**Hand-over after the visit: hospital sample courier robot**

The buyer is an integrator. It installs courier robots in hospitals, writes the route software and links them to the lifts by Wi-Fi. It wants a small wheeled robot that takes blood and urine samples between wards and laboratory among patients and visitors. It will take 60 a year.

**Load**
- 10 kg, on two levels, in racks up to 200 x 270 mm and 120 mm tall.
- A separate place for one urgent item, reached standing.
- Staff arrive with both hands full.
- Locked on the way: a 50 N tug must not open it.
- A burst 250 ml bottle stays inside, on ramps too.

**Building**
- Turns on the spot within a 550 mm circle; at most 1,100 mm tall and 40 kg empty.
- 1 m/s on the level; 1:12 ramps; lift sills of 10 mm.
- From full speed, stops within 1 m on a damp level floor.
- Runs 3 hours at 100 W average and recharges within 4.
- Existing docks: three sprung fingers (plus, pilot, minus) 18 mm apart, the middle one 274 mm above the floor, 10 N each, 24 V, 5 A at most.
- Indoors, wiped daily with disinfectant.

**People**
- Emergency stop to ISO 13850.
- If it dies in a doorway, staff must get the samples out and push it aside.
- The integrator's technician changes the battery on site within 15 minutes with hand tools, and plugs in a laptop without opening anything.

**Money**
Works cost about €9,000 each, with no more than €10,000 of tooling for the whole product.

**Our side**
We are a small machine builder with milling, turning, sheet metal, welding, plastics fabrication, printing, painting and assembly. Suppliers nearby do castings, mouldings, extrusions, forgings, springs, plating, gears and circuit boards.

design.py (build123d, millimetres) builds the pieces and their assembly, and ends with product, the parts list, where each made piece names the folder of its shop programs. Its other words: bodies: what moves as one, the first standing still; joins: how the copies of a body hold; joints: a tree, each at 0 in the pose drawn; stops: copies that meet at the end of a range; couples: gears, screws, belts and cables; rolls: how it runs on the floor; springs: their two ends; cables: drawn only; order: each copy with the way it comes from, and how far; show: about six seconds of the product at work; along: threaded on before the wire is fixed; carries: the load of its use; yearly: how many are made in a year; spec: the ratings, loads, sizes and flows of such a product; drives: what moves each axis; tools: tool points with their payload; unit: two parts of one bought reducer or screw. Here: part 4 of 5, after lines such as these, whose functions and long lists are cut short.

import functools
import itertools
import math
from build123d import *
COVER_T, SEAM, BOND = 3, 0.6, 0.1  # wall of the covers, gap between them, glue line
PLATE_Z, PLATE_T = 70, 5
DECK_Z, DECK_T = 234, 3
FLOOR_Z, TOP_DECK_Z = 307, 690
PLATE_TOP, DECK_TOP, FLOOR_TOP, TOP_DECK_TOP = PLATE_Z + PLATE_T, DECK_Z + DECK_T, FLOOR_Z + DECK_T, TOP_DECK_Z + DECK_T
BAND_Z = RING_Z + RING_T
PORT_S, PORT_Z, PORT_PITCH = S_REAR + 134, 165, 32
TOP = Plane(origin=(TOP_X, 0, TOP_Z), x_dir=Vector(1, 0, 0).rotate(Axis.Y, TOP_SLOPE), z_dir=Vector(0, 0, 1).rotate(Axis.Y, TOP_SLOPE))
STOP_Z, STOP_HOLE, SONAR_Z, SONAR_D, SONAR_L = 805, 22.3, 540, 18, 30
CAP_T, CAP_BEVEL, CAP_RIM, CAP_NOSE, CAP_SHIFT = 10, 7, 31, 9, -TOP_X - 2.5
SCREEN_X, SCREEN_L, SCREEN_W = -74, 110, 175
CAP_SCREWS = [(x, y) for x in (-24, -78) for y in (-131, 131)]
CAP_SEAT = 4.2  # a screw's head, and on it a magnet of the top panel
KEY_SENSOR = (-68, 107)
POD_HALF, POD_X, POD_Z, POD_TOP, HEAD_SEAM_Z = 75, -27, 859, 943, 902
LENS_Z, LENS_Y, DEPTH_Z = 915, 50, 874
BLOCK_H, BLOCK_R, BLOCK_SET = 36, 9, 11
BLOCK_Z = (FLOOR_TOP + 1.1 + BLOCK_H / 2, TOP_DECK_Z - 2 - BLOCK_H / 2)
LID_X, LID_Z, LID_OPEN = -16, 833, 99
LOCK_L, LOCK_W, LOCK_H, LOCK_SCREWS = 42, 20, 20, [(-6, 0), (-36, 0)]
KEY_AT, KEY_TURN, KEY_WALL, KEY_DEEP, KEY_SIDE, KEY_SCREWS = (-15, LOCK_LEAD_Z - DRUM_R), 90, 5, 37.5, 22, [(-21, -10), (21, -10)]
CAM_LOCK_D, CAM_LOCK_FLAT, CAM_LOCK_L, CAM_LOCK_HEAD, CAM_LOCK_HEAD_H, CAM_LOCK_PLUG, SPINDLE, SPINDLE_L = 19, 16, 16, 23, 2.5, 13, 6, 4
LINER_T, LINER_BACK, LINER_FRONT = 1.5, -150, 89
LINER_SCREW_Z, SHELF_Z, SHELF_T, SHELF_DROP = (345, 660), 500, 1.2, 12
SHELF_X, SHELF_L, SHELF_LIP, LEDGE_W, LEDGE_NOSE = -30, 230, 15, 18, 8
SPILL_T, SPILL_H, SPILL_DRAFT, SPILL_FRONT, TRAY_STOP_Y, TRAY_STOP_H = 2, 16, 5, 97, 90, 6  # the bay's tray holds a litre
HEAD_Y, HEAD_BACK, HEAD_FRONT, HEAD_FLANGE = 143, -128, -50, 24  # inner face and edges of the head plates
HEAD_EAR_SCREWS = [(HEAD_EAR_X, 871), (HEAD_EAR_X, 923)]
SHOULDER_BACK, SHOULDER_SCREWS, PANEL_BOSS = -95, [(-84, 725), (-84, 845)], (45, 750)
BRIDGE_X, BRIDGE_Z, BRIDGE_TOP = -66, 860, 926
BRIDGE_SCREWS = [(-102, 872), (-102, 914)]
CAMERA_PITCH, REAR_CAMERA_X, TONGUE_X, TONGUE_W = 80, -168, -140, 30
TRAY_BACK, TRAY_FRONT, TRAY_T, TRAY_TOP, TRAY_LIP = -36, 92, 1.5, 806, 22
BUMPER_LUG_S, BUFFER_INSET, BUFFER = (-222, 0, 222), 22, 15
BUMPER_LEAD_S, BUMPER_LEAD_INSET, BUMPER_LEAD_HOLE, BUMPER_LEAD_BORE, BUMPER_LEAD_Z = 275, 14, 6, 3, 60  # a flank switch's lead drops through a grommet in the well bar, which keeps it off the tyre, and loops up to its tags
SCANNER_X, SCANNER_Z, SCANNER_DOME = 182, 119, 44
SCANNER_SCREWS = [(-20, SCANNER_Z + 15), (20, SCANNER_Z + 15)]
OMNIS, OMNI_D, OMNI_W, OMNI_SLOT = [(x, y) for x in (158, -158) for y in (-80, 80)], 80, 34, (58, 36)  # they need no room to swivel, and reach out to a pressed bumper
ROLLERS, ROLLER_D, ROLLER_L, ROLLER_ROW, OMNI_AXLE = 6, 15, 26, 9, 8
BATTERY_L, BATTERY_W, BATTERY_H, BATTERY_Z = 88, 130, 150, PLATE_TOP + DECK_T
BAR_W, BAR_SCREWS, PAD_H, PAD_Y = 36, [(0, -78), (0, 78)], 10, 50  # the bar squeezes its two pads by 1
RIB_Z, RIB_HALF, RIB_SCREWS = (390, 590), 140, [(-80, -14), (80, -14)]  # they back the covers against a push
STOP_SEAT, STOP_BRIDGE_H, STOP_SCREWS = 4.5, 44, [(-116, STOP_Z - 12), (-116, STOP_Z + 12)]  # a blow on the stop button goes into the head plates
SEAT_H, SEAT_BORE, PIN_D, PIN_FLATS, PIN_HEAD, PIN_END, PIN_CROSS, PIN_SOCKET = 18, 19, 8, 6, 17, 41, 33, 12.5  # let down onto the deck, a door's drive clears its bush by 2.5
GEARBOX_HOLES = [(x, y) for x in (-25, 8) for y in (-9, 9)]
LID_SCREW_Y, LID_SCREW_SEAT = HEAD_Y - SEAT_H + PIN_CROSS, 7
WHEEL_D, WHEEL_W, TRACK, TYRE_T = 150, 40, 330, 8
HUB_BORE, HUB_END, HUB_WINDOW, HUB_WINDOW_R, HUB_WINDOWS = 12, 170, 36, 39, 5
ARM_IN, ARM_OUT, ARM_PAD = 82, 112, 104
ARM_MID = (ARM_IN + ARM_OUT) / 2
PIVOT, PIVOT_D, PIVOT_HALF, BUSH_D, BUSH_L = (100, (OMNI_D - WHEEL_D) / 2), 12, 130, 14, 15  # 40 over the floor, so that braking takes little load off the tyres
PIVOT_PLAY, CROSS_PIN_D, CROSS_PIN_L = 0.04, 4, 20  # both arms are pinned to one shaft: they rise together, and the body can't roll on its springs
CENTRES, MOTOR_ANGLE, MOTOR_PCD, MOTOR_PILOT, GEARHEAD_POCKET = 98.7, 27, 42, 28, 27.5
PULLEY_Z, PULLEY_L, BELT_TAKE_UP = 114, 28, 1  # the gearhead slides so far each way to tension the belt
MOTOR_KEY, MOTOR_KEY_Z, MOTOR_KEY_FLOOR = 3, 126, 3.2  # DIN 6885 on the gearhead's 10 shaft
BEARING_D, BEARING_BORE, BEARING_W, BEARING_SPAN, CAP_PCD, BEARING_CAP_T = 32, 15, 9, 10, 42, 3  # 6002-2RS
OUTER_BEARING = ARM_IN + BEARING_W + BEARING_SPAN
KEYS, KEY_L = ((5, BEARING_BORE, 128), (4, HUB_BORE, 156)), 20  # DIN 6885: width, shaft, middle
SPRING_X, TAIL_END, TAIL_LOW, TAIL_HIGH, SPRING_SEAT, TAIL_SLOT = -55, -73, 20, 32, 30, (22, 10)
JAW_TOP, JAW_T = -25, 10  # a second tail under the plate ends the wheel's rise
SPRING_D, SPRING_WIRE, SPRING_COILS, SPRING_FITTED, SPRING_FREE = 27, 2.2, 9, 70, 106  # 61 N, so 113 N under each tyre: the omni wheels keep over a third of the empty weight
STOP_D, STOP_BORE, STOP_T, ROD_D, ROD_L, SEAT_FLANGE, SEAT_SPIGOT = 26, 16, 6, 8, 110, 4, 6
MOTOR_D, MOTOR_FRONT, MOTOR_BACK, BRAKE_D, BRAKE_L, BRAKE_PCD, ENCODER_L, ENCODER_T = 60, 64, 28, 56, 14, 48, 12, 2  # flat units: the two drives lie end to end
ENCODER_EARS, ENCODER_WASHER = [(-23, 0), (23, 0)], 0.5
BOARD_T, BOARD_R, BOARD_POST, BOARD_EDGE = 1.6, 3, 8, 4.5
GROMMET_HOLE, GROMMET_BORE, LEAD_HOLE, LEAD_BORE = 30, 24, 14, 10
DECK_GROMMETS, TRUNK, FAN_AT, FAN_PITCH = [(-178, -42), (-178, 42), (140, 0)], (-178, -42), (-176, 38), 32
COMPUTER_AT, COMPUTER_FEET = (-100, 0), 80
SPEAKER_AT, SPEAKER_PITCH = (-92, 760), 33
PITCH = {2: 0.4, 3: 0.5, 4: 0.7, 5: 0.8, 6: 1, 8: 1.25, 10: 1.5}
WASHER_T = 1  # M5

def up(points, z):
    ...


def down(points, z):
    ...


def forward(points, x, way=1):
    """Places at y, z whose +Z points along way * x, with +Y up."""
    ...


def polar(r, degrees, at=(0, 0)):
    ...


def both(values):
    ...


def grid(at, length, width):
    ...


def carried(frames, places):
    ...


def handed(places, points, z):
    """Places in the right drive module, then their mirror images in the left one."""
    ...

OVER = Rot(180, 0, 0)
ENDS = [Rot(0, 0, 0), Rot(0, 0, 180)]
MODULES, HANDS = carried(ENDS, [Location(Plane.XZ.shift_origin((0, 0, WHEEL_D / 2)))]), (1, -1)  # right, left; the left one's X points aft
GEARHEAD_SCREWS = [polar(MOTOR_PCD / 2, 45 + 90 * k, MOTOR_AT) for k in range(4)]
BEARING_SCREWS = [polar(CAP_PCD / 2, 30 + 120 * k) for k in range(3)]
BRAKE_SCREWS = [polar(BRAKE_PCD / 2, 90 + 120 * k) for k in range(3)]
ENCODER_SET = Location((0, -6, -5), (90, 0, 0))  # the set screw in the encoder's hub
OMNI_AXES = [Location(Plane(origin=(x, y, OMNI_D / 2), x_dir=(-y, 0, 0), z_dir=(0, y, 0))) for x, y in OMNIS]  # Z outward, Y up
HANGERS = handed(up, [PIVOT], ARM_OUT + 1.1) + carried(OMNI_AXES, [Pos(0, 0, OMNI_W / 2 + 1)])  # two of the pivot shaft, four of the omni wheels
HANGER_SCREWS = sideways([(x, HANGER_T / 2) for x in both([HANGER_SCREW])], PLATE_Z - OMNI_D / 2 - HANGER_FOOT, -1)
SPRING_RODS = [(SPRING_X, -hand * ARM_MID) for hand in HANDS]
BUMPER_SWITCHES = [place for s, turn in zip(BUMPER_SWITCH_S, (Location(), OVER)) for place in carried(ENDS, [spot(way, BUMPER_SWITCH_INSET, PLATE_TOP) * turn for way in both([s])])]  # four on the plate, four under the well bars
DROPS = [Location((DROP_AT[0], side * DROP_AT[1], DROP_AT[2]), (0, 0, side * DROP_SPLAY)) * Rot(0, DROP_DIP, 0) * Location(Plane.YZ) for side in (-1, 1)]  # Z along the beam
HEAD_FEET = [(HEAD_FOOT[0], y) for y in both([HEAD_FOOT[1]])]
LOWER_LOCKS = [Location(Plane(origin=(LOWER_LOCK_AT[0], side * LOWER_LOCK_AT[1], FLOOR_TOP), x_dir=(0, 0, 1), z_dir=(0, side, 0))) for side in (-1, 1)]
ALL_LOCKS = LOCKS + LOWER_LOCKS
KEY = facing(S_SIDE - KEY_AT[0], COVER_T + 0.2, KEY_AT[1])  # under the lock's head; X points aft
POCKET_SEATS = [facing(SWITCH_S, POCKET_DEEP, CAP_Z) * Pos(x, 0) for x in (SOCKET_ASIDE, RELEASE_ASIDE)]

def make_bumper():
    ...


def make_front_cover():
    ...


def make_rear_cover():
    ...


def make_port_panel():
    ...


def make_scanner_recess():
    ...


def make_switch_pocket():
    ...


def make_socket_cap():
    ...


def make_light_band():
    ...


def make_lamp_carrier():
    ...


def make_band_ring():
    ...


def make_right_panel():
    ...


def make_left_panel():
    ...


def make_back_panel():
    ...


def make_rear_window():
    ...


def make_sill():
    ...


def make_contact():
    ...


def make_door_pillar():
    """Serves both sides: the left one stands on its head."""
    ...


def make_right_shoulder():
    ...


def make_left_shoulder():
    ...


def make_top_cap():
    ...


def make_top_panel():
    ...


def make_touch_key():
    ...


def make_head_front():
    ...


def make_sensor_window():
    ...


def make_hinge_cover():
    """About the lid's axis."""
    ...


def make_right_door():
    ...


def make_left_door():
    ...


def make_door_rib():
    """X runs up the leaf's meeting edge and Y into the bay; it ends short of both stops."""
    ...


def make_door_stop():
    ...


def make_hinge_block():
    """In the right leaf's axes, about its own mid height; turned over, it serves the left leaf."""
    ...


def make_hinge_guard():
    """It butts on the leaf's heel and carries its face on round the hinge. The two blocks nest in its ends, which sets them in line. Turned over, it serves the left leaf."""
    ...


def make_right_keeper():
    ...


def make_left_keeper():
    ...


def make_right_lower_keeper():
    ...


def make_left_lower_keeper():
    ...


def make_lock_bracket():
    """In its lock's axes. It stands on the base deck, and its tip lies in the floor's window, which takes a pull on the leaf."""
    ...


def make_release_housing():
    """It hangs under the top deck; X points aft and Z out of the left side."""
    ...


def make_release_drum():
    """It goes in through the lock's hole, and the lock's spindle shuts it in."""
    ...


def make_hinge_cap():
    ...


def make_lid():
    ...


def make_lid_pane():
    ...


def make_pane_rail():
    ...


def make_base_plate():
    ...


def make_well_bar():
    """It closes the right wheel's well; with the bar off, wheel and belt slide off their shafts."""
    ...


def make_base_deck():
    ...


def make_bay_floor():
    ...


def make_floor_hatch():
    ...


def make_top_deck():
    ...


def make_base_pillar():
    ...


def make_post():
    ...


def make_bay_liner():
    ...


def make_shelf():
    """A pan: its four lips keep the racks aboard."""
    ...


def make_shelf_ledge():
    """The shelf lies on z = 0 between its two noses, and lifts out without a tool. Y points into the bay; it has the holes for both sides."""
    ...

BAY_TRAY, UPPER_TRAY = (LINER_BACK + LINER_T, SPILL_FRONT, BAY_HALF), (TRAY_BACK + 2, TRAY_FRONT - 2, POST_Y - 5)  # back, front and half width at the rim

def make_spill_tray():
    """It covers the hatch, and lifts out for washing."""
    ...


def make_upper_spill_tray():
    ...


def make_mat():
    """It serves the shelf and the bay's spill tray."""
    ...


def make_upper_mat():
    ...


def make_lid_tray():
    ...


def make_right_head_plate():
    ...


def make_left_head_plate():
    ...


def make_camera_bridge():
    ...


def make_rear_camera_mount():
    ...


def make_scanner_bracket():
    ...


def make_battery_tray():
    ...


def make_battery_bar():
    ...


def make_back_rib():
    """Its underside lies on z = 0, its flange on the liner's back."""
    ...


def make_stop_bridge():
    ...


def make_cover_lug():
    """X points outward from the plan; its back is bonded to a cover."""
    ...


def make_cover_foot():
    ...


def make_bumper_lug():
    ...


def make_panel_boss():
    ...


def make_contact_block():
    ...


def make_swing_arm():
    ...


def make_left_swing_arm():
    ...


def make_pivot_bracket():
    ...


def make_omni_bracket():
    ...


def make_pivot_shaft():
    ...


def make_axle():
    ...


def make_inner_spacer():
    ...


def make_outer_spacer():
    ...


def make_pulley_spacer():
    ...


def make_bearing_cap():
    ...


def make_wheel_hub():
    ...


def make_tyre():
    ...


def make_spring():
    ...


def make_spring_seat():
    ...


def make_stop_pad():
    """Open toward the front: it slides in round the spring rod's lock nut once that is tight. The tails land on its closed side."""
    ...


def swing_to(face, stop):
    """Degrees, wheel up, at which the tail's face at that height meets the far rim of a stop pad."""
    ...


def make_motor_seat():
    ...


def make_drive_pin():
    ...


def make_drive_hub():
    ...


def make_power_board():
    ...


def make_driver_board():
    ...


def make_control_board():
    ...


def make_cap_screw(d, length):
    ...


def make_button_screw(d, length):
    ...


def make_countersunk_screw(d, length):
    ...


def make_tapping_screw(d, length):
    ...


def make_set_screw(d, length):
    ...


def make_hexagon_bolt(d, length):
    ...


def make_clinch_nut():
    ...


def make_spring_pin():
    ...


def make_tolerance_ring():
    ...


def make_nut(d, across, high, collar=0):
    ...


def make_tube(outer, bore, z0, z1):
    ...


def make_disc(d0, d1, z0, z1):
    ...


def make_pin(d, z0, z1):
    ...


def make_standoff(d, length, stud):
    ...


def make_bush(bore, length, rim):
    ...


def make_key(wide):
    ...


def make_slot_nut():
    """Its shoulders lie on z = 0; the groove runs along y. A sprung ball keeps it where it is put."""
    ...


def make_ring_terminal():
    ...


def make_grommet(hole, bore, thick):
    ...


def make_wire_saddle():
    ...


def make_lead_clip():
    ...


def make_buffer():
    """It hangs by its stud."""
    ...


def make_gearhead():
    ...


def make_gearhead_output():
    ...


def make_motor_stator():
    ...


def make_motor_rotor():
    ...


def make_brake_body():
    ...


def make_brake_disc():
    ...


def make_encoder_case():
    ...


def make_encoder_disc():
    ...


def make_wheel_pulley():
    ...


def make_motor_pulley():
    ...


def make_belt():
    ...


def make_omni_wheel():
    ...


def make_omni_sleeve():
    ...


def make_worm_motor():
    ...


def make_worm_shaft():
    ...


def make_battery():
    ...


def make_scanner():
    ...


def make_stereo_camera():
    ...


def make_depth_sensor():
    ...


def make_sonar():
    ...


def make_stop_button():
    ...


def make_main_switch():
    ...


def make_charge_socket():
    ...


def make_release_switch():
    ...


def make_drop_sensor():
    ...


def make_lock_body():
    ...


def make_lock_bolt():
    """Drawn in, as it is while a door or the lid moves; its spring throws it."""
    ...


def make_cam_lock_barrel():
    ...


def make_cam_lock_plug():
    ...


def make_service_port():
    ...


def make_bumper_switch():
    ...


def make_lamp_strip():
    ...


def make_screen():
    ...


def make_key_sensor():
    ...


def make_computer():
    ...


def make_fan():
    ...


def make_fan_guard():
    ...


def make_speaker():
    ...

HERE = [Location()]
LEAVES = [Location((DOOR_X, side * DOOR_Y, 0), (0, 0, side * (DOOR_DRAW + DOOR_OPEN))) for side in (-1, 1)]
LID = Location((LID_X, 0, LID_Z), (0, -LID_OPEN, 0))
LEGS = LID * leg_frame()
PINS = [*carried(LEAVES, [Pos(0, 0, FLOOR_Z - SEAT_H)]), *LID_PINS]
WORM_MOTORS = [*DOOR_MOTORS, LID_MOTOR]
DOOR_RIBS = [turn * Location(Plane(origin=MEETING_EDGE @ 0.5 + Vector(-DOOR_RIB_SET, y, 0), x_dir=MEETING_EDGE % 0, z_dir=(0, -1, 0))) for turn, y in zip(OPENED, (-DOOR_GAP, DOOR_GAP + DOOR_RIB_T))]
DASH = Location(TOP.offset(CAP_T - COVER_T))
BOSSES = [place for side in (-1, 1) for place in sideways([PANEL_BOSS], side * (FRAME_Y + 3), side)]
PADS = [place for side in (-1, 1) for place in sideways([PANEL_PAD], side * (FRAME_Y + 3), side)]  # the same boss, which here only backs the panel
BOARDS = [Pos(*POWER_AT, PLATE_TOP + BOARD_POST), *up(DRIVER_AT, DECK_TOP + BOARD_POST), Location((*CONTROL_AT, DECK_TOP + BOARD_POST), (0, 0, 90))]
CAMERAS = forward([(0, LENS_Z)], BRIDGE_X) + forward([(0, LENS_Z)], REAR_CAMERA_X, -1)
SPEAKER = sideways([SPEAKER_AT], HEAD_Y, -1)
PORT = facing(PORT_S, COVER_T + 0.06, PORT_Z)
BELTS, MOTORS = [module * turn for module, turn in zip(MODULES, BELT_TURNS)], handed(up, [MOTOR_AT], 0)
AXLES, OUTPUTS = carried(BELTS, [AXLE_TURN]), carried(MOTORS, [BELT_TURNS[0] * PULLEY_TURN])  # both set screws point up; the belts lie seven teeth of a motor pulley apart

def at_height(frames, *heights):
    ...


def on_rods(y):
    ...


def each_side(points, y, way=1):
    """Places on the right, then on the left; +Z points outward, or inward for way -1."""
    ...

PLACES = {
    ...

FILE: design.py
    "Block set screw": carried(LEAVES, forward([(0, BLOCK_Z[0] - BLOCK_SET)], -PIN_FLATS / 2 - 6, -1) + forward([(0, BLOCK_Z[1] + BLOCK_SET)], -PIN_D / 2 - 6, -1)),
    "Hinge pin": at_height(LEAVES, TOP_DECK_TOP - 32),
    "Lid screw": carried([LEGS], down([(0, y) for y in both([LID_SCREW_Y])], -LID_SCREW_SEAT)),
    "Computer screw": down(grid(COMPUTER_AT, COMPUTER_FEET, COMPUTER_FEET), TOP_DECK_Z),
    "Fan screw": up(grid(FAN_AT, FAN_PITCH, FAN_PITCH), TOP_DECK_TOP + 11),
    "Speaker screw": carried(SPEAKER, up(grid((0, 0), SPEAKER_PITCH, SPEAKER_PITCH), 2)),
    "Head foot screw": up(HEAD_FEET, TOP_DECK_TOP + DECK_T),
    "Bridge screw": each_side(BRIDGE_SCREWS, HEAD_Y + DECK_T) + each_side(STOP_SCREWS, HEAD_Y + DECK_T),
    "Ear screw": each_side(HEAD_EAR_SCREWS, HEAD_Y + DECK_T + 5),
    "Shoulder screw": each_side(SHOULDER_SCREWS, HEAD_Y + DECK_T + 5),
    "Clinch nut": [*each_side(HEAD_EAR_SCREWS + SHOULDER_SCREWS, HEAD_Y, -1), *carried([Location(TOP)], down(sorted(CAP_SCREWS, key=lambda p: p[1]), -DECK_T)), *each_side(BRIDGE_SCREWS, HEAD_Y - DECK_T, -1), *down(HEAD_FEET, TOP_DECK_Z),
                   *each_side(STOP_SCREWS, HEAD_Y - DECK_T, -1), *down(BAR_SCREWS, DECK_Z), *carried(at_height(HERE, *RIB_Z), forward(RIB_SCREWS, LINER_BACK - LINER_T / 2 - DECK_T, -1))],
    "Camera screw": [place for z, x, way in ((LENS_Z, BRIDGE_X - DECK_T, -1), (DEPTH_Z, BRIDGE_X - DECK_T, -1), (LENS_Z, REAR_CAMERA_X + 4, 1)) for place in forward([(y, z) for y in both([CAMERA_PITCH / 2])], x, way)],
    "Top cap screw": carried([Location(TOP)], up(CAP_SCREWS, CAP_T - COVER_T - CAP_SEAT)),
    "Touch key": [DASH * Pos(0, 0, COVER_T) * OVER, DASH],
    "Key sensor": carried([DASH], [Pos(KEY_SENSOR[0], y) for y in both([KEY_SENSOR[1]])]),
    "Pivot bush": carried(HANGERS[:2], [OVER]),
    "Cross pin": down([(PIVOT[0], y) for y in both([ARM_MID])], (OMNI_D - CROSS_PIN_L) / 2),
    "Bracket screw": carried(HANGERS, HANGER_SCREWS),
    "Bearing": at_height(MODULES, ARM_IN, OUTER_BEARING),
    "Bearing cap screw": carried(MODULES, down(BEARING_SCREWS, ARM_IN - BEARING_CAP_T)),
    "Gearhead washer": handed(up, GEARHEAD_SCREWS, ARM_OUT),
    "Gearhead screw": handed(up, GEARHEAD_SCREWS, ARM_OUT + WASHER_T),
    "Brake screw": carried(MOTORS, down(BRAKE_SCREWS, MOTOR_BACK - BRAKE_L)),  # steel on steel; the encoder has screws of its own
    "Encoder washer": carried(MOTORS, down(ENCODER_EARS, MOTOR_BACK - BRAKE_L - ENCODER_T)),
    "Encoder screw": carried(MOTORS, down(ENCODER_EARS, MOTOR_BACK - BRAKE_L - ENCODER_T - ENCODER_WASHER)),
    "Encoder set screw": carried(at_height(MOTORS, MOTOR_BACK - BRAKE_L), [ENCODER_SET]),
    "Pulley set screw": carried(OUTPUTS, forward([(0, PULLEY_Z + 4)], MOTOR_KEY_FLOOR + MOTOR_KEY + 5)),
    "Axle screw": at_height(AXLES, HUB_END + 1.5),
    "Spring rod": on_rods(SPRING_SEAT + SPRING_FITTED + SEAT_FLANGE),
    "Stop pad": up(SPRING_RODS, PLATE_TOP) + down(SPRING_RODS, PLATE_Z),
}
KEY_SEATS = [carried(AXLES, [Pos(shaft / 2 - wide / 2 - 0.5, 0, middle)]) for wide, shaft, middle in KEYS]

if __name__ == "__main__":
    socket_screw, button_screw, set_screw, nut, tube, standoff, bush = map(functools.cache, (make_cap_screw, make_button_screw, make_set_screw, make_nut, make_tube, make_standoff, make_bush))
    seat_screw, cross_pin, dowel, spring_rod = make_countersunk_screw(3, 25), make_spring_pin(), make_pin(PIN_D, 0, 32), make_hexagon_bolt(ROD_D, ROD_L)
    omni_wheel, omni_sleeve, omni_bracket, buffer = make_omni_wheel(), make_omni_sleeve(), make_omni_bracket(), make_buffer()
    drive_hub, tolerance_ring, lock_bracket, door_stop, door_rib = make_drive_hub(), make_tolerance_ring(), make_lock_bracket(), make_door_stop(), make_door_rib()
    countersunk_screw, washer, clinch_nut, motor_key = functools.cache(make_countersunk_screw), tube(10, 5.3, 0, WASHER_T), make_clinch_nut(), make_key(MOTOR_KEY)
    well_bar, back_rib, saddle, battery_pad, magnet = make_well_bar(), make_back_rib(), make_wire_saddle(), make_disc(16.8, 20, -PAD_H, 0), make_disc(8, 8, 0, 2)
    bumper, bumper_lug, bumper_switch, sonar = make_bumper(), make_bumper_lug(), make_bumper_switch(), make_sonar()
    base_pillar, post, slot_nut, grommet, door_pillar = make_base_pillar(), make_post(), make_slot_nut(), functools.cache(make_grommet), make_door_pillar()
    cover_foot, cover_lug, panel_boss, contact, terminal = make_cover_foot(), make_cover_lug(), make_panel_boss(), make_contact(), make_ring_terminal()
    bracket, axle, hub, tyre, bearing_cap = make_pivot_bracket(), make_axle(), make_wheel_hub(), make_tyre(), make_bearing_cap()
    inner_spacer, outer_spacer, pulley_spacer, pulley_key, hub_key = make_inner_spacer(), make_outer_spacer(), make_pulley_spacer(), make_key(KEYS[0][0]), make_key(KEYS[1][0])
    gearhead, output, stator, rotor = make_gearhead(), make_gearhead_output(), make_motor_stator(), make_motor_rotor()
    brake_body, brake_disc, encoder_case, encoder_disc = make_brake_body(), make_brake_disc(), make_encoder_case(), make_encoder_disc()
    wheel_pulley, motor_pulley, belt, spring, spring_seat, stop_pad = make_wheel_pulley(), make_motor_pulley(), make_belt(), make_spring(), make_spring_seat(), make_stop_pad()
    worm_motor, worm_shaft, motor_seat, drive_pin, hinge_block = make_worm_motor(), make_worm_shaft(), make_motor_seat(), make_drive_pin(), make_hinge_block()
    pane_rail, touch_key, key_sensor, camera, driver_board = make_pane_rail(), make_touch_key(), make_key_sensor(), make_stereo_camera(), make_driver_board()
    lock_body, lock_bolt, keeper_magnet, lead_clip, hinge_guard = make_lock_body(), make_lock_bolt(), make_disc(6, 6, 0, 3), make_lead_clip(), make_hinge_guard()
    drop_sensor, tapping_screw, ledge, tray_stop, hinge_cap = make_drop_sensor(), make_tapping_screw(2.9, 9.5), make_shelf_ledge(), make_disc(10.1, 12, -TRAY_STOP_H, 0), make_hinge_cap()
    mat = make_mat()
    assembly = Compound(children=[
        Location() * make_base_plate(),  # Base plate-1
        *[place * omni_bracket for place in HANGERS[2:]],  # Omni bracket
        *[place * omni_sleeve for place in OMNI_AXES],  # Omni sleeve
        *[place * omni_wheel for place in OMNI_AXES],  # Omni wheel
        *[place * socket_screw(OMNI_AXLE, 50) for place in PLACES["Omni screw"]],  # Omni screw
        *[place * bumper for place in ENDS],  # Bumper
        *[place * bumper_lug for place in PLACES["Bumper lug"]],  # Bumper lug
        *[place * buffer for place in PLACES["Bumper buffer"]],  # Bumper buffer
        *[place * socket_screw(4, 10) for place in PLACES["Buffer screw"]],  # Buffer screw
        *[place * bumper_switch for place in BUMPER_SWITCHES],  # Bumper switch
        *[place * socket_screw(2, 10) for place in PLACES["Switch screw"]],  # Switch screw
        *[place * sonar for place in PLACES["Sonar"]],  # Sonar
        *[place * nut(SONAR_D, 24, 4) for place in PLACES["Sonar nut"]],  # Sonar nut
        Location() * make_battery_tray(),  # Battery tray-1
        *[place * countersunk_screw(4, 8) for place in PLACES["Tray screw"]],  # Tray screw
        Location((0, 0, BATTERY_Z)) * make_battery(),  # Battery-1
        Location() * make_battery_bar(),  # Battery bar-1
        *[place * battery_pad for place in PLACES["Battery pad"]],  # Battery pad
        *[place * socket_screw(4, 10) for place in PLACES["Bar screw"]],  # Bar screw
        *[place * well_bar for place in ENDS],  # Well bar
        *[place * countersunk_screw(4, 10) for place in PLACES["Well screw"]],  # Well screw
        *[place * grommet(BUMPER_LEAD_HOLE, BUMPER_LEAD_BORE, PLATE_T) for place in PLACES["Well grommet"]],  # Well grommet
        Location() * make_scanner_bracket(),  # Scanner bracket-1
        *[place * socket_screw(4, 8) for place in PLACES["Plate screw"]],  # Plate screw
        Location((SCANNER_X, 0, SCANNER_Z)) * make_scanner(),  # Laser scanner-1
        *[place * socket_screw(3, 8) for place in PLACES["Scanner screw"]],  # Scanner screw
        BOARDS[0] * make_power_board(),  # Power board-1
        *[place * driver_board for place in BOARDS[1:3]],  # Driver board
        BOARDS[3] * make_control_board(),  # Control board-1
        *[place * standoff(3, BOARD_POST, 6) for place in PLACES["Board standoff"]],  # Board standoff
        *[place * socket_screw(3, 6) for place in PLACES["Board screw"]],  # Board screw
        MODULES[0] * make_swing_arm(),  # Swing arm-1
        MODULES[1] * make_left_swing_arm(),  # Left swing arm-1
        *[place * bracket for place in HANGERS[:2]],  # Pivot bracket
        *[place * bush(PIVOT_D, BUSH_L, 20) for place in PLACES["Pivot bush"]],  # Pivot bush
        MODULES[0] * Pos(*PIVOT) * make_pivot_shaft(),  # Pivot shaft-1
        *[place * cross_pin for place in PLACES["Cross pin"]],  # Cross pin
        *[place * socket_screw(5, 16) for place in PLACES["Bracket screw"]],  # Bracket screw
        *[place * tube(BEARING_D, 21, 0, BEARING_W) for place in PLACES["Bearing"]],  # Bearing outer ring
        *[place * tube(20.4, BEARING_BORE, 0, BEARING_W) for place in PLACES["Bearing"]],  # Bearing inner ring
        *[place * outer_spacer for place in at_height(MODULES, ARM_IN + BEARING_W)],  # Outer spacer
        *[place * inner_spacer for place in at_height(MODULES, ARM_IN + BEARING_W)],  # Inner spacer
        *[place * pulley_spacer for place in at_height(MODULES, OUTER_BEARING + BEARING_W)],  # Pulley spacer
        *[place * bearing_cap for place in at_height(MODULES, ARM_IN)],  # Bearing cap
        *[place * socket_screw(3, 8) for place in PLACES["Bearing cap screw"]],  # Bearing cap screw
        *[place * axle for place in AXLES],  # Axle
        *[place * pulley_key for place in KEY_SEATS[0]],  # Pulley key
        *[place * hub_key for place in KEY_SEATS[1]],  # Hub key
        *[place * wheel_pulley for place in at_height(AXLES, PULLEY_Z)],  # Wheel pulley
        *[place * hub for place in AXLES],  # Wheel hub
        *[place * tyre for place in at_height(AXLES, TRACK / 2)],  # Tyre
        *[place * tube(18, 5.3, 0, 1.5) for place in at_height(AXLES, HUB_END)],  # Axle washer
        *[place * socket_screw(5, 12) for place in PLACES["Axle screw"]],  # Axle screw
        *[place * gearhead for place in MOTORS],  # Gearhead
        *[place * output for place in OUTPUTS],  # Gearhead output
        *[place * stator for place in MOTORS],  # Motor stator
        *[place * rotor for place in MOTORS],  # Motor rotor
        *[place * washer for place in PLACES["Gearhead washer"]],  # Gearhead washer
        *[place * socket_screw(5, 16) for place in PLACES["Gearhead screw"]],  # Gearhead screw
        *[place * brake_body for place in at_height(MOTORS, MOTOR_BACK)],  # Brake body
        *[place * brake_disc for place in at_height(MOTORS, MOTOR_BACK)],  # Brake disc
        *[place * encoder_case for place in at_height(MOTORS, MOTOR_BACK - BRAKE_L)],  # Encoder case
        *[place * encoder_disc for place in at_height(MOTORS, MOTOR_BACK - BRAKE_L)],  # Encoder disc
        *[place * set_screw(3, 3) for place in PLACES["Encoder set screw"]],  # Encoder set screw
        *[place * socket_screw(3, 20) for place in PLACES["Brake screw"]],  # Brake screw
        *[place * tube(7, 3.2, 0, ENCODER_WASHER) for place in PLACES["Encoder washer"]],  # Encoder washer
        *[place * socket_screw(3, 8) for place in PLACES["Encoder screw"]],  # Encoder screw
        *[place * motor_key for place in carried(OUTPUTS, [Pos(MOTOR_KEY_FLOOR, 0, MOTOR_KEY_Z)])],  # Motor key
        *[place * motor_pulley for place in at_height(OUTPUTS, PULLEY_Z)],  # Motor pulley
        *[place * set_screw(4, 5) for place in PLACES["Pulley set screw"]],  # Pulley set screw
        *[place * belt for place in at_height(BELTS, PULLEY_Z + 10.5)],  # Belt
        *[place * spring_rod for place in PLACES["Spring rod"]],  # Spring rod
        *[place * nut(ROD_D, 13, 4) for place in on_rods(0)],  # Rod nut
        *[place * stop_pad for place in PLACES["Stop pad"]],  # Stop pad
        *[place * spring for place in on_rods(SPRING_SEAT)],  # Spring
        *[place * spring_seat for place in on_rods(SPRING_SEAT + SPRING_FITTED)],  # Spring seat
        *[place * base_pillar for place in PLACES["Base pillar"]],  # Base pillar
        *[place * socket_screw(6, 16) for place in PLACES["Pillar screw"]],  # Pillar screw
        Location() * make_base_deck(),  # Base deck-1
        *[place * grommet(GROMMET_HOLE, GROMMET_BORE, DECK_T) for place in PLACES["Grommet"]],  # Grommet
        *[place * grommet(LEAD_HOLE, LEAD_BORE, DECK_T) for place in PLACES["Lead grommet"]],  # Lead grommet
        *[place * grommet(LEAD_HOLE, LEAD_BORE, LINER_T) for place in PLACES["Liner grommet"]],  # Liner grommet
        *[place * post for place in PLACES["Post"]],  # Post
        *[place * button_screw(5, 16) for place in PLACES["Post screw"]],  # Post screw
        Location() * make_bay_floor(),  # Bay floor-1
        *[place * standoff(4, FLOOR_Z - DECK_TOP, 8) for place in PLACES["Floor standoff"]],  # Floor standoff
        *[place * nut(4, 7, 3.2, 1.8) for place in PLACES["Standoff nut"]],  # Standoff nut
        Location() * make_floor_hatch(),  # Floor hatch-1
        *[place * countersunk_screw(4, 10) for place in PLACES["Floor screw"]],  # Floor screw
        *[place * saddle for place in PLACES["Wire saddle"]],  # Wire saddle
        *[place * slot_nut for place in PLACES["Slot nut"]],  # Slot nut
        Location() * make_bay_liner(),  # Bay liner-1
        *[place * washer for place in PLACES["Frame washer"]],  # Frame washer
        *[place * button_screw(5, 8) for place in PLACES["Liner screw"]],  # Liner screw
        *[place * back_rib for place in PLACES["Back rib"]],  # Back rib
        *[place * button_screw(4, 8) for place in PLACES["Rib screw"]],  # Rib screw
        Location((0, 0, FLOOR_TOP)) * make_spill_tray(),  # Spill tray-1
        *[place * OVER * tray_stop for place in PLACES["Tray stop"]],  # Tray stop
        *[place * ledge for place in PLACES["Shelf ledge"]],  # Shelf ledge
        Location((SHELF_X, 0, SHELF_Z - SHELF_T / 2)) * make_shelf(),  # Shelf-1
        *[place * button_screw(5, 8) for place in PLACES["Shelf screw"]],  # Shelf screw
        *[place * door_pillar for place in PLACES["Door pillar"]],  # Door pillar
        *[place * button_screw(5, 8) for place in PLACES["Door pillar screw"]],  # Door pillar screw
        Location() * make_top_deck(),  # Top deck-1
        *[place * door_stop for place in PLACES["Door stop"]],  # Door stop
        Location() * make_lid_tray(),  # Lid tray-1
        Location((0, 0, TOP_DECK_TOP + TRAY_T)) * make_upper_spill_tray(),  # Upper spill tray-1
        *[place * mat for place in PLACES["Mat"]],  # Mat
        Location(((UPPER_TRAY[0] + UPPER_TRAY[1]) / 2, 0, TOP_DECK_TOP + TRAY_T + SPILL_T)) * make_upper_mat(),  # Upper mat-1
        *[place * lock_body for place in ALL_LOCKS],  # Lock body
        *[place * lock_bolt for place in ALL_LOCKS],  # Lock bolt
        *[place * button_screw(3, 8) for place in PLACES["Lock screw"]],  # Lock screw
        *[place * lock_bracket for place in LOWER_LOCKS],  # Lock bracket
        *[place * socket_screw(3, 6) for place in PLACES["Lock foot screw"]],  # Lock foot screw
        KEY * make_release_housing(),  # Release housing-1
        KEY * make_release_drum(),  # Release drum-1
        KEY * make_cam_lock_barrel(),  # Cam lock barrel-1
        KEY * make_cam_lock_plug(),  # Cam lock plug-1
        KEY * Pos(0, 0, -KEY_WALL) * OVER * nut(CAM_LOCK_D, 22, 3),  # Cam lock nut-1
        *[place * button_screw(3, 8) for place in PLACES["Housing screw"]],  # Housing screw
        *[place * lead_clip for place in PLACES["Lead clip"]],  # Lead clip
        *[place * worm_motor for place in WORM_MOTORS],  # Worm gear motor
        *[place * worm_shaft for place in PINS[:3]],  # Worm motor shaft
        *[place * motor_seat for place in PLACES["Motor seat"]],  # Motor seat
        *[place * seat_screw for place in PLACES["Seat screw"]],  # Seat screw
        *[place * drive_pin for place in PLACES["Drive pin"]],  # Drive pin
        *[place * drive_hub for place in PLACES["Drive hub"]],  # Drive hub
        *[place * tolerance_ring for place in PLACES["Tolerance ring"]],  # Tolerance ring
        *[place * bush(PIN_D, 5.5, 15) for place in PLACES["Hinge bush"]],  # Hinge bush
        LEAVES[0] * make_right_door(),  # Right door-1
        LEAVES[1] * make_left_door(),  # Left door-1
        *[place * hinge_block for place in PLACES["Hinge block"]],  # Hinge block
        *[place * hinge_guard for place in PLACES["Hinge guard"]],  # Hinge guard
        LEAVES[0] * make_right_keeper(),  # Right keeper-1
        LEAVES[1] * make_left_keeper(),  # Left keeper-1
        *[place * door_rib for place in DOOR_RIBS],  # Door rib
        LEAVES[0] * make_right_lower_keeper(),  # Right lower keeper-1
        LEAVES[1] * make_left_lower_keeper(),  # Left lower keeper-1
        *[place * OVER * keeper_magnet for place in PLACES["Keeper magnet"]],  # Keeper magnet
        *[place * set_screw(4, 6) for place in PLACES["Block set screw"]],  # Block set screw
        *[place * dowel for place in PLACES["Hinge pin"]],  # Hinge pin
        LID * make_lid(),  # Lid-1
        LEGS * make_lid_pane(),  # Lid pane-1
        *[place * hinge_cap for place in PLACES["Hinge cap"]],  # Hinge cap
        *[place * pane_rail for place in (LEGS * Pos(0, 0, COVER_T) * OVER, LEGS)],  # Pane rail
        *[place * socket_screw(3, 10) for place in PLACES["Lid screw"]],  # Lid screw
        Location((*COMPUTER_AT, TOP_DECK_TOP)) * make_computer(),  # Computer-1
        *[place * button_screw(3, 8) for place in PLACES["Computer screw"]],  # Computer screw
        Location((*FAN_AT, TOP_DECK_TOP)) * make_fan(),  # Fan-1
        Location((*FAN_AT, TOP_DECK_TOP + 10)) * make_fan_guard(),  # Fan guard-1
        *[place * socket_screw(3, 14) for place in PLACES["Fan screw"]],  # Fan screw
        Location() * make_right_head_plate(),  # Right head plate-1
        Location() * make_left_head_plate(),  # Left head plate-1
        *[place * socket_screw(4, 10) for place in PLACES["Head foot screw"]],  # Head foot screw
        SPEAKER[0] * make_speaker(),  # Speaker-1
        *[place * socket_screw(3, 5) for place in PLACES["Speaker screw"]],  # Speaker screw
        *[place * clinch_nut for place in PLACES["Clinch nut"]],  # Clinch nut
        Location() * make_camera_bridge(),  # Camera bridge-1
        Location() * make_stop_bridge(),  # Stop bridge-1
        *[place * socket_screw(4, 10) for place in PLACES["Bridge screw"]],  # Bridge screw
        *[place * camera for place in CAMERAS],  # Stereo camera
        forward([(0, DEPTH_Z)], BRIDGE_X)[0] * make_depth_sensor(),  # Depth sensor-1
        *[place * socket_screw(3, 8) for place in PLACES["Camera screw"]],  # Camera screw
        Location() * make_head_front(),  # Head front-1
        *[place * socket_screw(4, 10) for place in PLACES["Ear screw"]],  # Ear screw
        Location(Plane.YZ.offset(POD_X)) * make_sensor_window(),  # Sensor window-1
        Location((LID_X, 0, LID_Z)) * make_hinge_cover(),  # Hinge cover-1
        Location() * make_right_shoulder(),  # Right shoulder-1
        Location() * make_left_shoulder(),  # Left shoulder-1
        *[place * socket_screw(4, 10) for place in PLACES["Shoulder screw"]],  # Shoulder screw
        Location(TOP) * make_top_cap(),  # Top cap-1
        *[place * button_screw(4, 8) for place in PLACES["Top cap screw"]],  # Top cap screw
        DASH * make_top_panel(),  # Top panel-1
        *[place * magnet for place in PLACES["Magnet"]],  # Magnet
        DASH * Pos(SCREEN_X, 0) * make_screen(),  # Touch screen-1
        *[place * touch_key for place in PLACES["Touch key"]],  # Touch key
        *[place * key_sensor for place in PLACES["Key sensor"]],  # Key sensor
        Location() * make_back_panel(),  # Back panel-1
        Location() * make_rear_window(),  # Rear window-1
        Location() * make_rear_camera_mount(),  # Rear camera mount-1
        PLACES["Switch"][0] * make_main_switch(),  # Main switch-1
        PLACES["Switch"][1] * make_stop_button(),  # Stop button-1
        *[place * nut(22, 25, 3) for place in PLACES["Switch nut"]],  # Switch nut
        Location() * make_right_panel(),  # Right panel-1
        Location() * make_left_panel(),  # Left panel-1
        *[place * panel_boss for place in BOSSES + PADS],  # Panel boss
        *[place * button_screw(4, 10) for place in PLACES["Boss screw"]],  # Boss screw
        *[place * cover_lug for place in PLACES["Cover lug"]],  # Cover lug
        *[place * tube(5, 4, -6, 0) for place in PLACES["Insert"]],  # Insert
        *[place * socket_screw(4, 8) for place in PLACES["Panel screw"]],  # Panel screw
        Location() * make_sill(),  # Sill-1
        Location() * make_contact_block(),  # Contact block-1
        *[place * contact for place in PLACES["Contact"]],  # Contact
        *[place * terminal for place in PLACES["Ring terminal"]],  # Ring terminal
        *[place * tube(5.6, 3.1, 0, 1) for place in PLACES["Terminal washer"]],  # Terminal washer
        *[place * socket_screw(3, 8) for place in PLACES["Contact screw"]],  # Contact screw
        Location() * make_band_ring(),  # Band ring-1
        Location() * make_light_band(),  # Light band-1
        Location() * make_lamp_carrier(),  # Lamp carrier-1
        Location() * make_lamp_strip(),  # Lamp strip-1
        *[place * standoff(3, DECK_Z - BAND_Z, 6) for place in PLACES["Band standoff"]],  # Band standoff
        *[place * socket_screw(3, 6) for place in PLACES["Band screw"]],  # Band screw
        Location() * make_front_cover(),  # Front cover-1
        Location() * make_scanner_recess(),  # Scanner recess-1
        *[place * drop_sensor for place in DROPS],  # Drop sensor
        *[place * tapping_screw for place in PLACES["Drop sensor screw"]],  # Drop sensor screw
        *[place * button_screw(3, 6) for place in PLACES["Recess screw"]],  # Recess screw
        Location() * make_rear_cover(),  # Rear cover-1
        Location() * make_switch_pocket(),  # Switch pocket-1
        POCKET_SEATS[0] * make_charge_socket(),  # Charge socket-1
        PLACES["Socket nut"][0] * nut(16, 19, 2.5),  # Socket nut-1
        POCKET_SEATS[1] * make_release_switch(),  # Brake release switch-1
        PLACES["Release nut"][0] * nut(12, 14, 2.5),  # Release nut-1
        Location() * make_port_panel(),  # Port panel-1
        Location() * make_socket_cap(),  # Socket cap-1
        PORT * make_service_port(),  # Service port-1
        *[place * button_screw(3, 8) for place in PLACES["Port screw"]],  # Port screw
        *[place * cover_foot for place in PLACES["Cover foot"]],  # Cover foot
        *[place * socket_screw(4, 10) for place in PLACES["Base cover screw"]],  # Base cover screw
    ])

# ======================================================================== The product
def xyz(point):
    return [round(value, 3) for value in Vector(point)]


def thread(d, places, depth, male=False, pitch=None):
    return [{"male": male, "d": d, "pitch": pitch or PITCH[d], "from": xyz(place.position), "to": xyz((place * Pos(0, 0, -depth)).position)} for place in places]


def made(material, finish, *names):
    return {name: {"folder": name.lower().replace(" ", "_"), "material": material, "finish": finish} for name in names}


def standard(size, *names):
    return {name: {"bought": size} for name in names}


def unit(bought, material, finish, grams, *threads, **more):
    return {"bought": bought, "material": material, "finish": finish, "grams": grams, **({"threads": sum(threads, [])} if threads else {}), **more}


def standoff_unit(d, length, stud, grams):
    return unit(f"male-female hexagon standoff M{d} x {length} + {stud}, brass", "brass", "brass", grams, thread(d, HERE, stud, True), thread(d, [Pos(0, 0, length)], min(length - 2, 2.5 * d)))


def panel_nut(d, across, high, grams):
    return unit(f"thin panel nut M{d}x1, hexagon {across}, {high} thick, brass", "brass", "nickel", grams, thread(d, [Pos(0, 0, high)], high, pitch=1))


def copies(name, *numbers):
    """Those copies of a piece, or all that PLACES lists."""
    return [f"{name}-{n}" for n in numbers or range(1, len(PLACES[name]) + 1)]


def share(k, **counts):
    """The copies that belong to the k-th of several like groups, of pieces that have so many in each."""
    return [copy for name, count in counts.items() for copy in copies(name.replace("_", " "), *range(k * count + 1, (k + 1) * count + 1))]


RED, WHITE, GREY, PALE, DARK = "#c01820", "#f0eeea", "#62615c", "#8a8684", "#282420"
WHEEL_MOTOR = "brushless flat motor 60 x 36 with planetary gearbox 10 : 1, 24 V 60 W 3000 rpm, 52 mm flange, 3.2 A, 6 A peak"
WORM_MOTOR = "worm gear motor 12 V 6 rpm, 1.5 N m, 46 x 32, shaft 6 mm, with position sensor"
BRAKE, ENCODER = "slim spring-applied brake 0.5 N m, 24 V 7 W, bore 6, 56 x 14", "encoder 5 V, 500 lines with commutation tracks, bore 6"
LOCK = "solenoid bolt 12 V 4 W, bolt 8, stroke 8, sprung out, with a reed switch for its keeper's magnet and a Bowden cable release"
CAM_LOCK = "cam lock 19 x 16, quarter turn, square spindle 6, 2 keys, keyed alike"
OMNI, LENS_HOLES = "omni wheel 80 x 34, two rows of polyurethane rollers, ball bearings, bore 8, 25 kg", down([(x, 0) for x in both([CAMERA_PITCH / 2])], 0)
PIECES = {
    **made("mild steel S235", "zinc steel", "Base plate", "Well bar"),
    **made("aluminium 5052-H32", "aluminium", "Battery tray", "Battery bar", "Back rib", "Stop bridge", "Scanner bracket", "Right head plate", "Left head plate", "Camera bridge", "Bearing cap", "Lock bracket"),
    **made("aluminium 5052-H32", f"{RED} paint", "Base deck", "Bay floor", "Floor hatch", "Lid tray", "Door pillar"),
    **made("aluminium 5052-H32", f"{DARK} paint", "Top deck", "Bay liner"),
    **made("stainless steel 304", "stainless steel", "Shelf", "Shelf ledge", "Hinge cap"),
    **made("aluminium 6063-T6", "aluminium", "Post"),
    **made("aluminium 6061-T6", "aluminium", "Base pillar", "Swing arm", "Left swing arm", "Pivot bracket", "Omni bracket", "Wheel hub", "Motor seat", "Hinge block", "Spring seat"),
    **made("steel C45", "blackened steel", "Axle", "Pivot shaft"),
    **made("stainless steel 303", "stainless steel", "Drive pin", "Drive hub", "Inner spacer", "Outer spacer", "Pulley spacer"),
    **made("spring steel", "zinc steel", "Spring"),
    **made("rubber NR", "black rubber", "Stop pad"),
    **made("TPU", "dark grey rubber", "Tyre"),
    **made("brass C360", "brass", "Contact"),
    **made("ABS", f"{WHITE} plastic", "Front cover", "Rear cover", "Right panel", "Left panel", "Lamp carrier", "Port panel"),
    **made("ABS", f"{RED} plastic", "Spill tray", "Upper spill tray"),
    **made("ABS", f"{RED} paint", "Back panel", "Sill", "Top cap", "Band ring", "Pane rail"),
    **made("ABS", f"{GREY} plastic", "Bumper", "Hinge cover", "Top panel"),
    **made("PC", f"{DARK} plastic", "Right door", "Left door", "Door rib"),  # smoked, so that the load shows through
    **made("acrylic", f"{DARK} plastic", "Rear window", "Sensor window"),  # tinted, and clear to the cameras
    **made("PC", "clear", "Lid pane"),
    **made("acrylic", f"{WHITE} plastic", "Light band", "Touch key"),  # opal; the band glows green
    **made("PA12", f"{RED} paint", "Right shoulder", "Left shoulder"),
    **made("PA12", f"{GREY} paint", "Lid", "Switch pocket", "Door stop"),
    **made("PA12", f"{DARK} paint", "Hinge guard", "Right keeper", "Left keeper", "Right lower keeper", "Left lower keeper"),
    **made("PA12", f"{PALE} paint", "Head front", "Socket cap"),
    **made("PA12", f"{WHITE} plastic", "Scanner recess", "Cover lug", "Cover foot", "Bumper lug", "Panel boss", "Contact block", "Rear camera mount", "Release housing", "Release drum"),
    **made("FR4", "green", "Power board", "Driver board", "Control board"),
    **standard("ISO4762 M2x10", "Switch screw"),
    **standard("ISO4762 M3x5", "Speaker screw"),
    **standard("ISO4762 M3x6", "Board screw", "Band screw", "Lock foot screw"),
    **standard("ISO4762 M3x8", "Scanner screw", "Bearing cap screw", "Camera screw", "Contact screw", "Encoder screw"),
    **standard("ISO4762 M3x10", "Lid screw"),
    **standard("ISO4762 M3x14", "Fan screw"),
    **standard("ISO4762 M3x20", "Brake screw"),
    **standard("ISO4762 M4x8", "Plate screw", "Panel screw"),
    **standard("ISO4762 M4x10", "Buffer screw", "Base cover screw", "Head foot screw", "Bridge screw", "Ear screw", "Shoulder screw", "Bar screw"),
    **standard("ISO4762 M5x12", "Axle screw"),
    **standard("ISO4762 M5x16", "Gearhead screw", "Bracket screw"),
    **standard("ISO4762 M6x16", "Pillar screw"),
    **standard("ISO4762 M8x50", "Omni screw"),
    **standard("ISO7380 M3x6", "Recess screw"),
    **standard("ISO7380 M3x8", "Computer screw", "Housing screw", "Lock screw"),
    "Port screw": {"bought": "ISO7380 M3x8", "finish": "stainless steel"},
    **standard("TAPPING 2.9x9.5", "Drop sensor screw"),
    **standard("ISO7380 M4x8", "Rib screw", "Top cap screw"),
    **standard("ISO7380 M4x10", "Boss screw"),
    **standard("ISO7380 M5x8", "Shelf screw", "Liner screw", "Door pillar screw"),
    **standard("ISO7380 M5x16", "Post screw"),
    **standard("ISO10642 M3x25", "Seat screw"),
    **standard("ISO10642 M4x8", "Tray screw"),
    **standard("ISO10642 M4x10", "Floor screw", "Well screw"),
    **standard("ISO4026 M3x3", "Encoder set screw"),
    **standard("ISO4026 M4x5", "Pulley set screw"),
    **standard("ISO4026 M4x6", "Block set screw"),
    **standard("ISO7089 M3", "Encoder washer"),
    **standard("ISO7089 M5", "Gearhead washer", "Frame washer"),
    **standard("ISO10511 M4", "Standoff nut"),
    **standard("MAGNET 8x2", "Magnet"),
    **standard("MAGNET 6x3", "Keeper magnet"),
    **standard("FOOT 12x6", "Tray stop"),
    **standard("FOOT 20x10", "Battery pad"),
    **standard("ISO4035 M8", "Rod nut"),
    **standard("ISO4017 M8x110", "Spring rod"),
    **standard("ISO2338 8x32", "Hinge pin"),
    **standard("INSERT M4x6", "Insert"),
    **standard("CLINCH M4", "Clinch nut"),
    **standard("BEARING 6002", "Bearing outer ring", "Bearing inner ring"),
    "Axle washer": unit("shaft end washer 5.3 x 18 x 1.5, steel", "mild steel", "zinc steel", 2.7),
    "Pulley key": unit("round-ended key 5 x 5 x 20 to DIN 6885", "steel C45", "bright steel", 3.7),
    "Hub key": unit("round-ended key 4 x 4 x 20 to DIN 6885", "steel C45", "bright steel", 2.4),
    "Motor key": unit("round-ended key 3 x 3 x 20 to DIN 6885", "steel C45", "bright steel", 1.4),
    "Cross pin": unit("slotted spring pin ISO 8752 4 x 20, heavy duty, 11.24 kN", "spring steel", "blackened steel", 1.2),
    "Tolerance ring": unit("tolerance ring 12 x 13.5 x 10, torque-limiting, slips at 2.5 N m", "stainless spring steel 301", "stainless steel", 0.7, flexible=True),
    "Terminal washer": unit("spring lock washer M3, DIN 7980, square section, 3.1 x 5.6 x 1", "spring steel", "zinc steel", 0.13),
    "Pivot bush": unit("flanged plain bush 12 x 14 x 15, flange 20, plastic", "filled pa6 with solid lubricant", "dark grey plastic", 1.1),
    "Hinge bush": unit("flanged plain bush 8 x 10 x 5.5, flange 15, plastic", "filled pa6 with solid lubricant", "dark grey plastic", 0.4),
    "Board standoff": standoff_unit(3, BOARD_POST, 6, 1.8),
    "Band standoff": standoff_unit(3, DECK_Z - BAND_Z, 6, 4.3),
    "Floor standoff": standoff_unit(4, FLOOR_Z - DECK_TOP, 8, 25),
    "Slot nut": unit("T-slot nut for 20 mm profile, slot 6, M5, drop-in with ball, steel", "mild steel", "zinc steel", 3.2, thread(5, [Pos(0, 0, 1)], 4.2)),
    "Sonar nut": panel_nut(SONAR_D, 24, 4, 8),
    "Switch nut": panel_nut(22, 25, 3, 4),
    "Socket nut": panel_nut(16, 19, 2.5, 2.4),
    "Release nut": panel_nut(12, 14, 2.5, 1.2),
    "Grommet": unit("rubber grommet for a 30 mm hole, 30 x 24, 3 mm panel", "rubber", "black rubber", 4.2),
    "Lead grommet": unit("push-in rubber grommet with a tapered lip, hole 14, bore 10, 3 mm panel", "rubber", "black rubber", 0.9),
    "Liner grommet": unit("push-in rubber grommet with a tapered lip, hole 14, bore 10, 1.5 mm panel", "rubber", "black rubber", 0.8),
    "Well grommet": unit("push-in rubber grommet with a tapered lip, hole 6, bore 3, 5 mm panel", "rubber", "black rubber", 0.3),
    "Lead clip": unit("self-adhesive wire saddle 13 x 12, nylon", "PA6", "black plastic", 0.9),
    "Wire saddle": unit("self-adhesive wire saddle 30 x 58, nylon", "PA6", "white plastic", 2.8),
    "Ring terminal": unit("insulated ring terminal M3, 1.5 mm2", "copper", "tin", 0.7),
    "Bumper buffer": unit("waisted rubber mount 15 x 15, M4 stud and M4 hole", "rubber, 55 shore a", "black rubber", 7.6, thread(4, [OVER], 10, True), thread(4, down([(0, 0)], -BUFFER), 5)),
    "Omni sleeve": unit(OMNI, "steel", "bright steel", 20),
    "Omni wheel": unit(OMNI, "pa6", "black plastic", 150),
    "Gearhead": unit(WHEEL_MOTOR, "steel", "blackened steel", 390, thread(5, up([polar(MOTOR_PCD / 2, 45 + 90 * k) for k in range(4)], ARM_PAD), 10)),
    "Gearhead output": unit(WHEEL_MOTOR, "steel", "bright steel", 170),
    "Motor stator": unit(WHEEL_MOTOR, "steel", "black paint", 400, thread(3, down(BRAKE_SCREWS, MOTOR_BACK), 7)),
    "Motor rotor": unit(WHEEL_MOTOR, "steel", "bright steel", 170),
    "Brake body": unit(BRAKE, "mild steel S235", "zinc steel", 170, thread(3, down(ENCODER_EARS, -BRAKE_L), 7)),
    "Brake disc": unit(BRAKE, "friction lining on steel", "dark grey", 19),
    "Encoder case": unit(ENCODER, "PC", "black plastic", 13),
    "Encoder disc": unit(ENCODER, "aluminium", "aluminium", 3, thread(3, [ENCODER_SET], 3)),
    "Wheel pulley": unit("timing pulley HTD 5M, 40 teeth, 15 mm belt, bore 15, keyway", "aluminium 6061", "aluminium", 176),
    "Motor pulley": unit("timing pulley HTD 5M, 20 teeth, 15 mm belt, bore 10, keyway", "aluminium 6061", "aluminium", 41, thread(4, forward([(0, 4)], 11.5), 5.3)),
    "Belt": unit("timing belt round-tooth 5 mm, 15 wide, endless, 350 long, 70 teeth", "rubber", "black rubber", 18),
    "Worm gear motor": unit(WORM_MOTOR, "zinc", "zinc steel", 160, thread(3, up(GEARBOX_HOLES, 0), 5)),
    "Worm motor shaft": unit(WORM_MOTOR, "steel", "bright steel", 9),
    "Battery": unit("lithium iron phosphate battery 24 V 15 Ah, 20 A, with protection board, thermistor and CAN fuel gauge", "lithium cells in a plastic case", "dark blue plastic", 3700),
    "Laser scanner": unit("laser range scanner 5 V 2.5 W, 240 degrees, USB", "PC", "black plastic", 160, thread(3, forward([(y, z - SCANNER_Z) for y, z in SCANNER_SCREWS], -25, -1), 6)),
    "Stereo camera": unit("stereo camera 5 V 2 W, 100 mm base, USB", "aluminium", "black paint", 130, thread(3, LENS_HOLES, 6)),
    "Depth sensor": unit("depth camera 5 V 2.5 W, USB", "aluminium", "black paint", 100, thread(3, LENS_HOLES, 6)),
    "Sonar": unit("ultrasonic distance sensor M18, 12 V 0.3 W, output 0 to 5 V", "PBT", "black plastic", 20, thread(SONAR_D, HERE, 16, True, 1)),
    "Drop sensor": unit("laser distance sensor 12 V 0.4 W, class 1, reach 1.5 m, switching output", "PBT", "black plastic", 6),
    "Lock body": unit(LOCK, "zinc steel", "zinc steel", 75, thread(3, down(LOCK_SCREWS, 0), 5.6)),
    "Lock bolt": unit(LOCK, "steel", "bright steel", 15),
    "Cam lock barrel": unit(CAM_LOCK, "zinc die-cast", "chrome", 17.6, thread(CAM_LOCK_D, HERE, CAM_LOCK_L, True, 1)),
    "Cam lock plug": unit(CAM_LOCK, "zinc die-cast", "zinc steel", 15),
    "Cam lock nut": panel_nut(CAM_LOCK_D, 22, 3, 3.4),
    "Bumper switch": unit("lever microswitch 20 x 10, break contact, 24 V 1 A", "PBT", "black plastic", 2),
    "Brake release switch": unit("latching push switch 12 mm, two changeover contacts, 24 V 2 A", "PA6", "yellow plastic", 7, thread(12, HERE, 16, True, 1)),
    "Stop button": unit("emergency stop button 22 mm, latching, two break contacts, 24 V 3 A", "PA6", "red plastic", 60, thread(22, HERE, 16, True, 1)),
    "Main switch": unit("rotary main switch 22 mm, 24 V 20 A", "PA6", "red plastic", 45, thread(22, HERE, 16, True, 1)),
    "Charge socket": unit("circular panel socket 16 mm, 3 poles, 7 A", "zinc", "nickel", 14, thread(16, HERE, 16, True, 1)),
    "Service port": unit("USB panel socket with two M3 inserts", "PVC", "black plastic", 12, thread(3, up([(0, y) for y in both([PORT_PITCH / 2])], 0), 6)),
    "Lamp strip": unit("LED strip lamp, green, 12 V 9 W, 30 a metre, self-adhesive", "polyimide", "#30e070 plastic", 25, flexible=True),
    "Touch screen": unit("7 inch touch screen 5 V 3 W, module 165 x 100, glass 175 x 110", "glass", "black glass", 300),
    "Key sensor": unit("capacitive touch sensor module 5 V", "FR4", "green", 3),
    "Computer": unit("embedded computer 24 V 25 W with Wi-Fi, audio and USB; 2 W asleep with its ports off, woken by Wi-Fi", "aluminium", "black paint", 850, thread(3, down(grid((0, 0), COMPUTER_FEET, COMPUTER_FEET), 0), 6)),
    "Fan guard": unit("finger guard 40 x 40, holes 32, steel", "mild steel", "nickel", 6.5),
    "Fan": unit("fan 40 x 10, 5 V 0.6 W", "PBT", "black plastic", 17),
    "Speaker": unit("speaker 40 mm, 8 ohm 2 W", "steel", "black paint", 44),
    "Mat": unit("superabsorbent mat 214 x 295 x 3, takes 8 litres of urine a square metre", "cellulose with superabsorbent", "white plastic", 35),
    "Upper mat": unit("superabsorbent mat 108 x 310 x 3, takes 8 litres of urine a square metre", "cellulose with superabsorbent", "white plastic", 18),
}

# ---- What each cover carries: its lugs, by their number
LUGS = {"Front cover": (1, 2), "Rear cover": (3, 4), "Sill": (5, 6, 7, 8), "Back panel": (9, 16), "Right panel": (10, 11, 12, 17, 18), "Left panel": (13, 14, 15, 19, 20)}
INSERT_HOSTS = copies("Cover lug") + copies("Cover foot") + copies("Panel boss", 1, 2)
BONDED = {  # structural acrylic; screen, key sensors, lamp strip, pads and saddles stick by their own tape
    **{f"{cover}-1": copies("Cover lug", *lugs) for cover, lugs in LUGS.items()},
    "Bumper-1": share(0, Bumper_lug=3), "Bumper-2": share(1, Bumper_lug=3),
    **{f"{side} door-1": [*share(k, Hinge_block=2, Hinge_guard=1, Door_rib=1), f"{side} keeper-1", f"{side} lower keeper-1"] for k, side in enumerate(("Right", "Left"))},
    "Right keeper-1": ["Keeper magnet-1"], "Left keeper-1": ["Keeper magnet-2"], "Right lower keeper-1": ["Keeper magnet-4"], "Left lower keeper-1": ["Keeper magnet-5"],
    "Switch pocket-1": ["Port panel-1"], "Bay floor-1": [*copies("Tray stop"), "Door stop-2"], "Base plate-1": copies("Stop pad"),
    "Top deck-1": ["Door stop-1", *copies("Lead clip")], "Battery bar-1": copies("Battery pad"), "Base deck-1": copies("Wire saddle"), "Top panel-1": copies("Magnet"),
    "Band ring-1": ["Light band-1", "Lamp carrier-1"], "Lamp carrier-1": ["Lamp strip-1"],
    "Lid-1": ["Lid pane-1", *copies("Pane rail", 1, 2), *copies("Hinge cap"), "Keeper magnet-3"], "Lid pane-1": copies("Pane rail", 1, 2),
    "Hinge cover-1": ["Right head plate-1", "Left head plate-1"], "Head front-1": ["Sensor window-1"],
    "Top cap-1": ["Touch screen-1", *copies("Touch key")], "Touch key-1": ["Key sensor-1"], "Touch key-2": ["Key sensor-2"],
    "Wheel hub-1": ["Tyre-1"], "Wheel hub-2": ["Tyre-2"],
}
for cover, more in (("Front cover", ["Scanner recess-1", *share(0, Cover_foot=2)]), ("Rear cover", ["Switch pocket-1", *share(1, Cover_foot=2)]), ("Sill", ["Contact block-1"]),
                    ("Back panel", ["Rear window-1", "Rear camera mount-1"]), ("Right panel", copies("Panel boss", 1, 3)), ("Left panel", copies("Panel boss", 2, 4))):
    BONDED[f"{cover}-1"] += more
CLINCHED = {"Right head plate-1": (1, 2, 3, 4, 9, 10), "Left head plate-1": (5, 6, 7, 8, 11, 12), "Camera bridge-1": (13, 14, 15, 16), "Top deck-1": (17, 18),
            "Stop bridge-1": (19, 20, 21, 22), "Base deck-1": (23, 24), "Back rib-1": (25, 26), "Back rib-2": (27, 28)}
ARMS = ("Swing arm-1", "Left swing arm-1")
PRESSED = [*zip(copies("Insert"), INSERT_HOSTS),  # these are melted in, and their knurl holds them
           *[(copy, sheet) for sheet, nuts in CLINCHED.items() for copy in copies("Clinch nut", *nuts)],
           *zip(copies("Hinge bush"), ["Bay floor-1"] * 2 + ["Right head plate-1", "Left head plate-1"] + ["Top deck-1"] * 2),
           *zip(copies("Pivot bush"), copies("Pivot bracket", 1, 2)), *zip(copies("Cross pin"), ARMS),
           *zip(copies("Tolerance ring"), copies("Drive hub")), *zip(copies("Tolerance ring"), copies("Drive pin")),
           *[(copy, f"Axle-{k + 1}") for k in (0, 1) for copy in share(k, Bearing_inner_ring=2)]]

LOCKED = [*[(screw, f"{host}-{k + 1}") for k in (0, 1) for host, screws in (("Axle", share(k, Axle_screw=1)), ("Motor stator", share(k, Brake_screw=3)),
                                                                            ("Motor pulley", share(k, Pulley_set_screw=1)), ("Gearhead", share(k, Gearhead_screw=4))) for screw in screws],
          *[(screw, arm) for k, arm in enumerate(ARMS) for screw in share(k, Bearing_cap_screw=3)],
          *[(screw, "Base plate-1") for screw in copies("Bracket screw")], *zip(copies("Omni screw"), copies("Omni bracket", 1, 2, 3, 4)),
          *[(screw, contact) for k, contact in enumerate(copies("Contact")) for screw in share(k, Contact_screw=2)],
          *zip(copies("Block set screw"), copies("Hinge block")), *zip(copies("Lid screw"), copies("Drive pin", 3, 4))]

# ---- Bodies and joints
SIDES = ("right", "left")
SWING = [swing_to(TAIL_LOW, STOP_T), swing_to(JAW_TOP, -PLATE_T - STOP_T)]
BODIES, JOINTS = {"frame": ["Base plate-1"]}, []


def hinge(name, on, members, place, axis, **more):
    BODIES[name] = members
    JOINTS.append({"name": name, "type": "hinge", "on": on, "moves": name, "at": xyz(place.position), "axis": xyz(axis), **more})


hinge("arms", "frame", [*ARMS, "Pivot shaft-1", *[copy for k in (0, 1) for copy in share(k, Cross_pin=1, Bearing_outer_ring=2, Outer_spacer=1, Bearing_cap=1, Bearing_cap_screw=3, Gearhead=1, Gearhead_washer=4, Gearhead_screw=4,
                                                                                         Motor_stator=1, Brake_body=1, Brake_screw=3, Encoder_case=1, Encoder_washer=2, Encoder_screw=2, Belt=1)]],
      MODULES[0] * Pos(*PIVOT), (0, 1, 0), range=SWING)
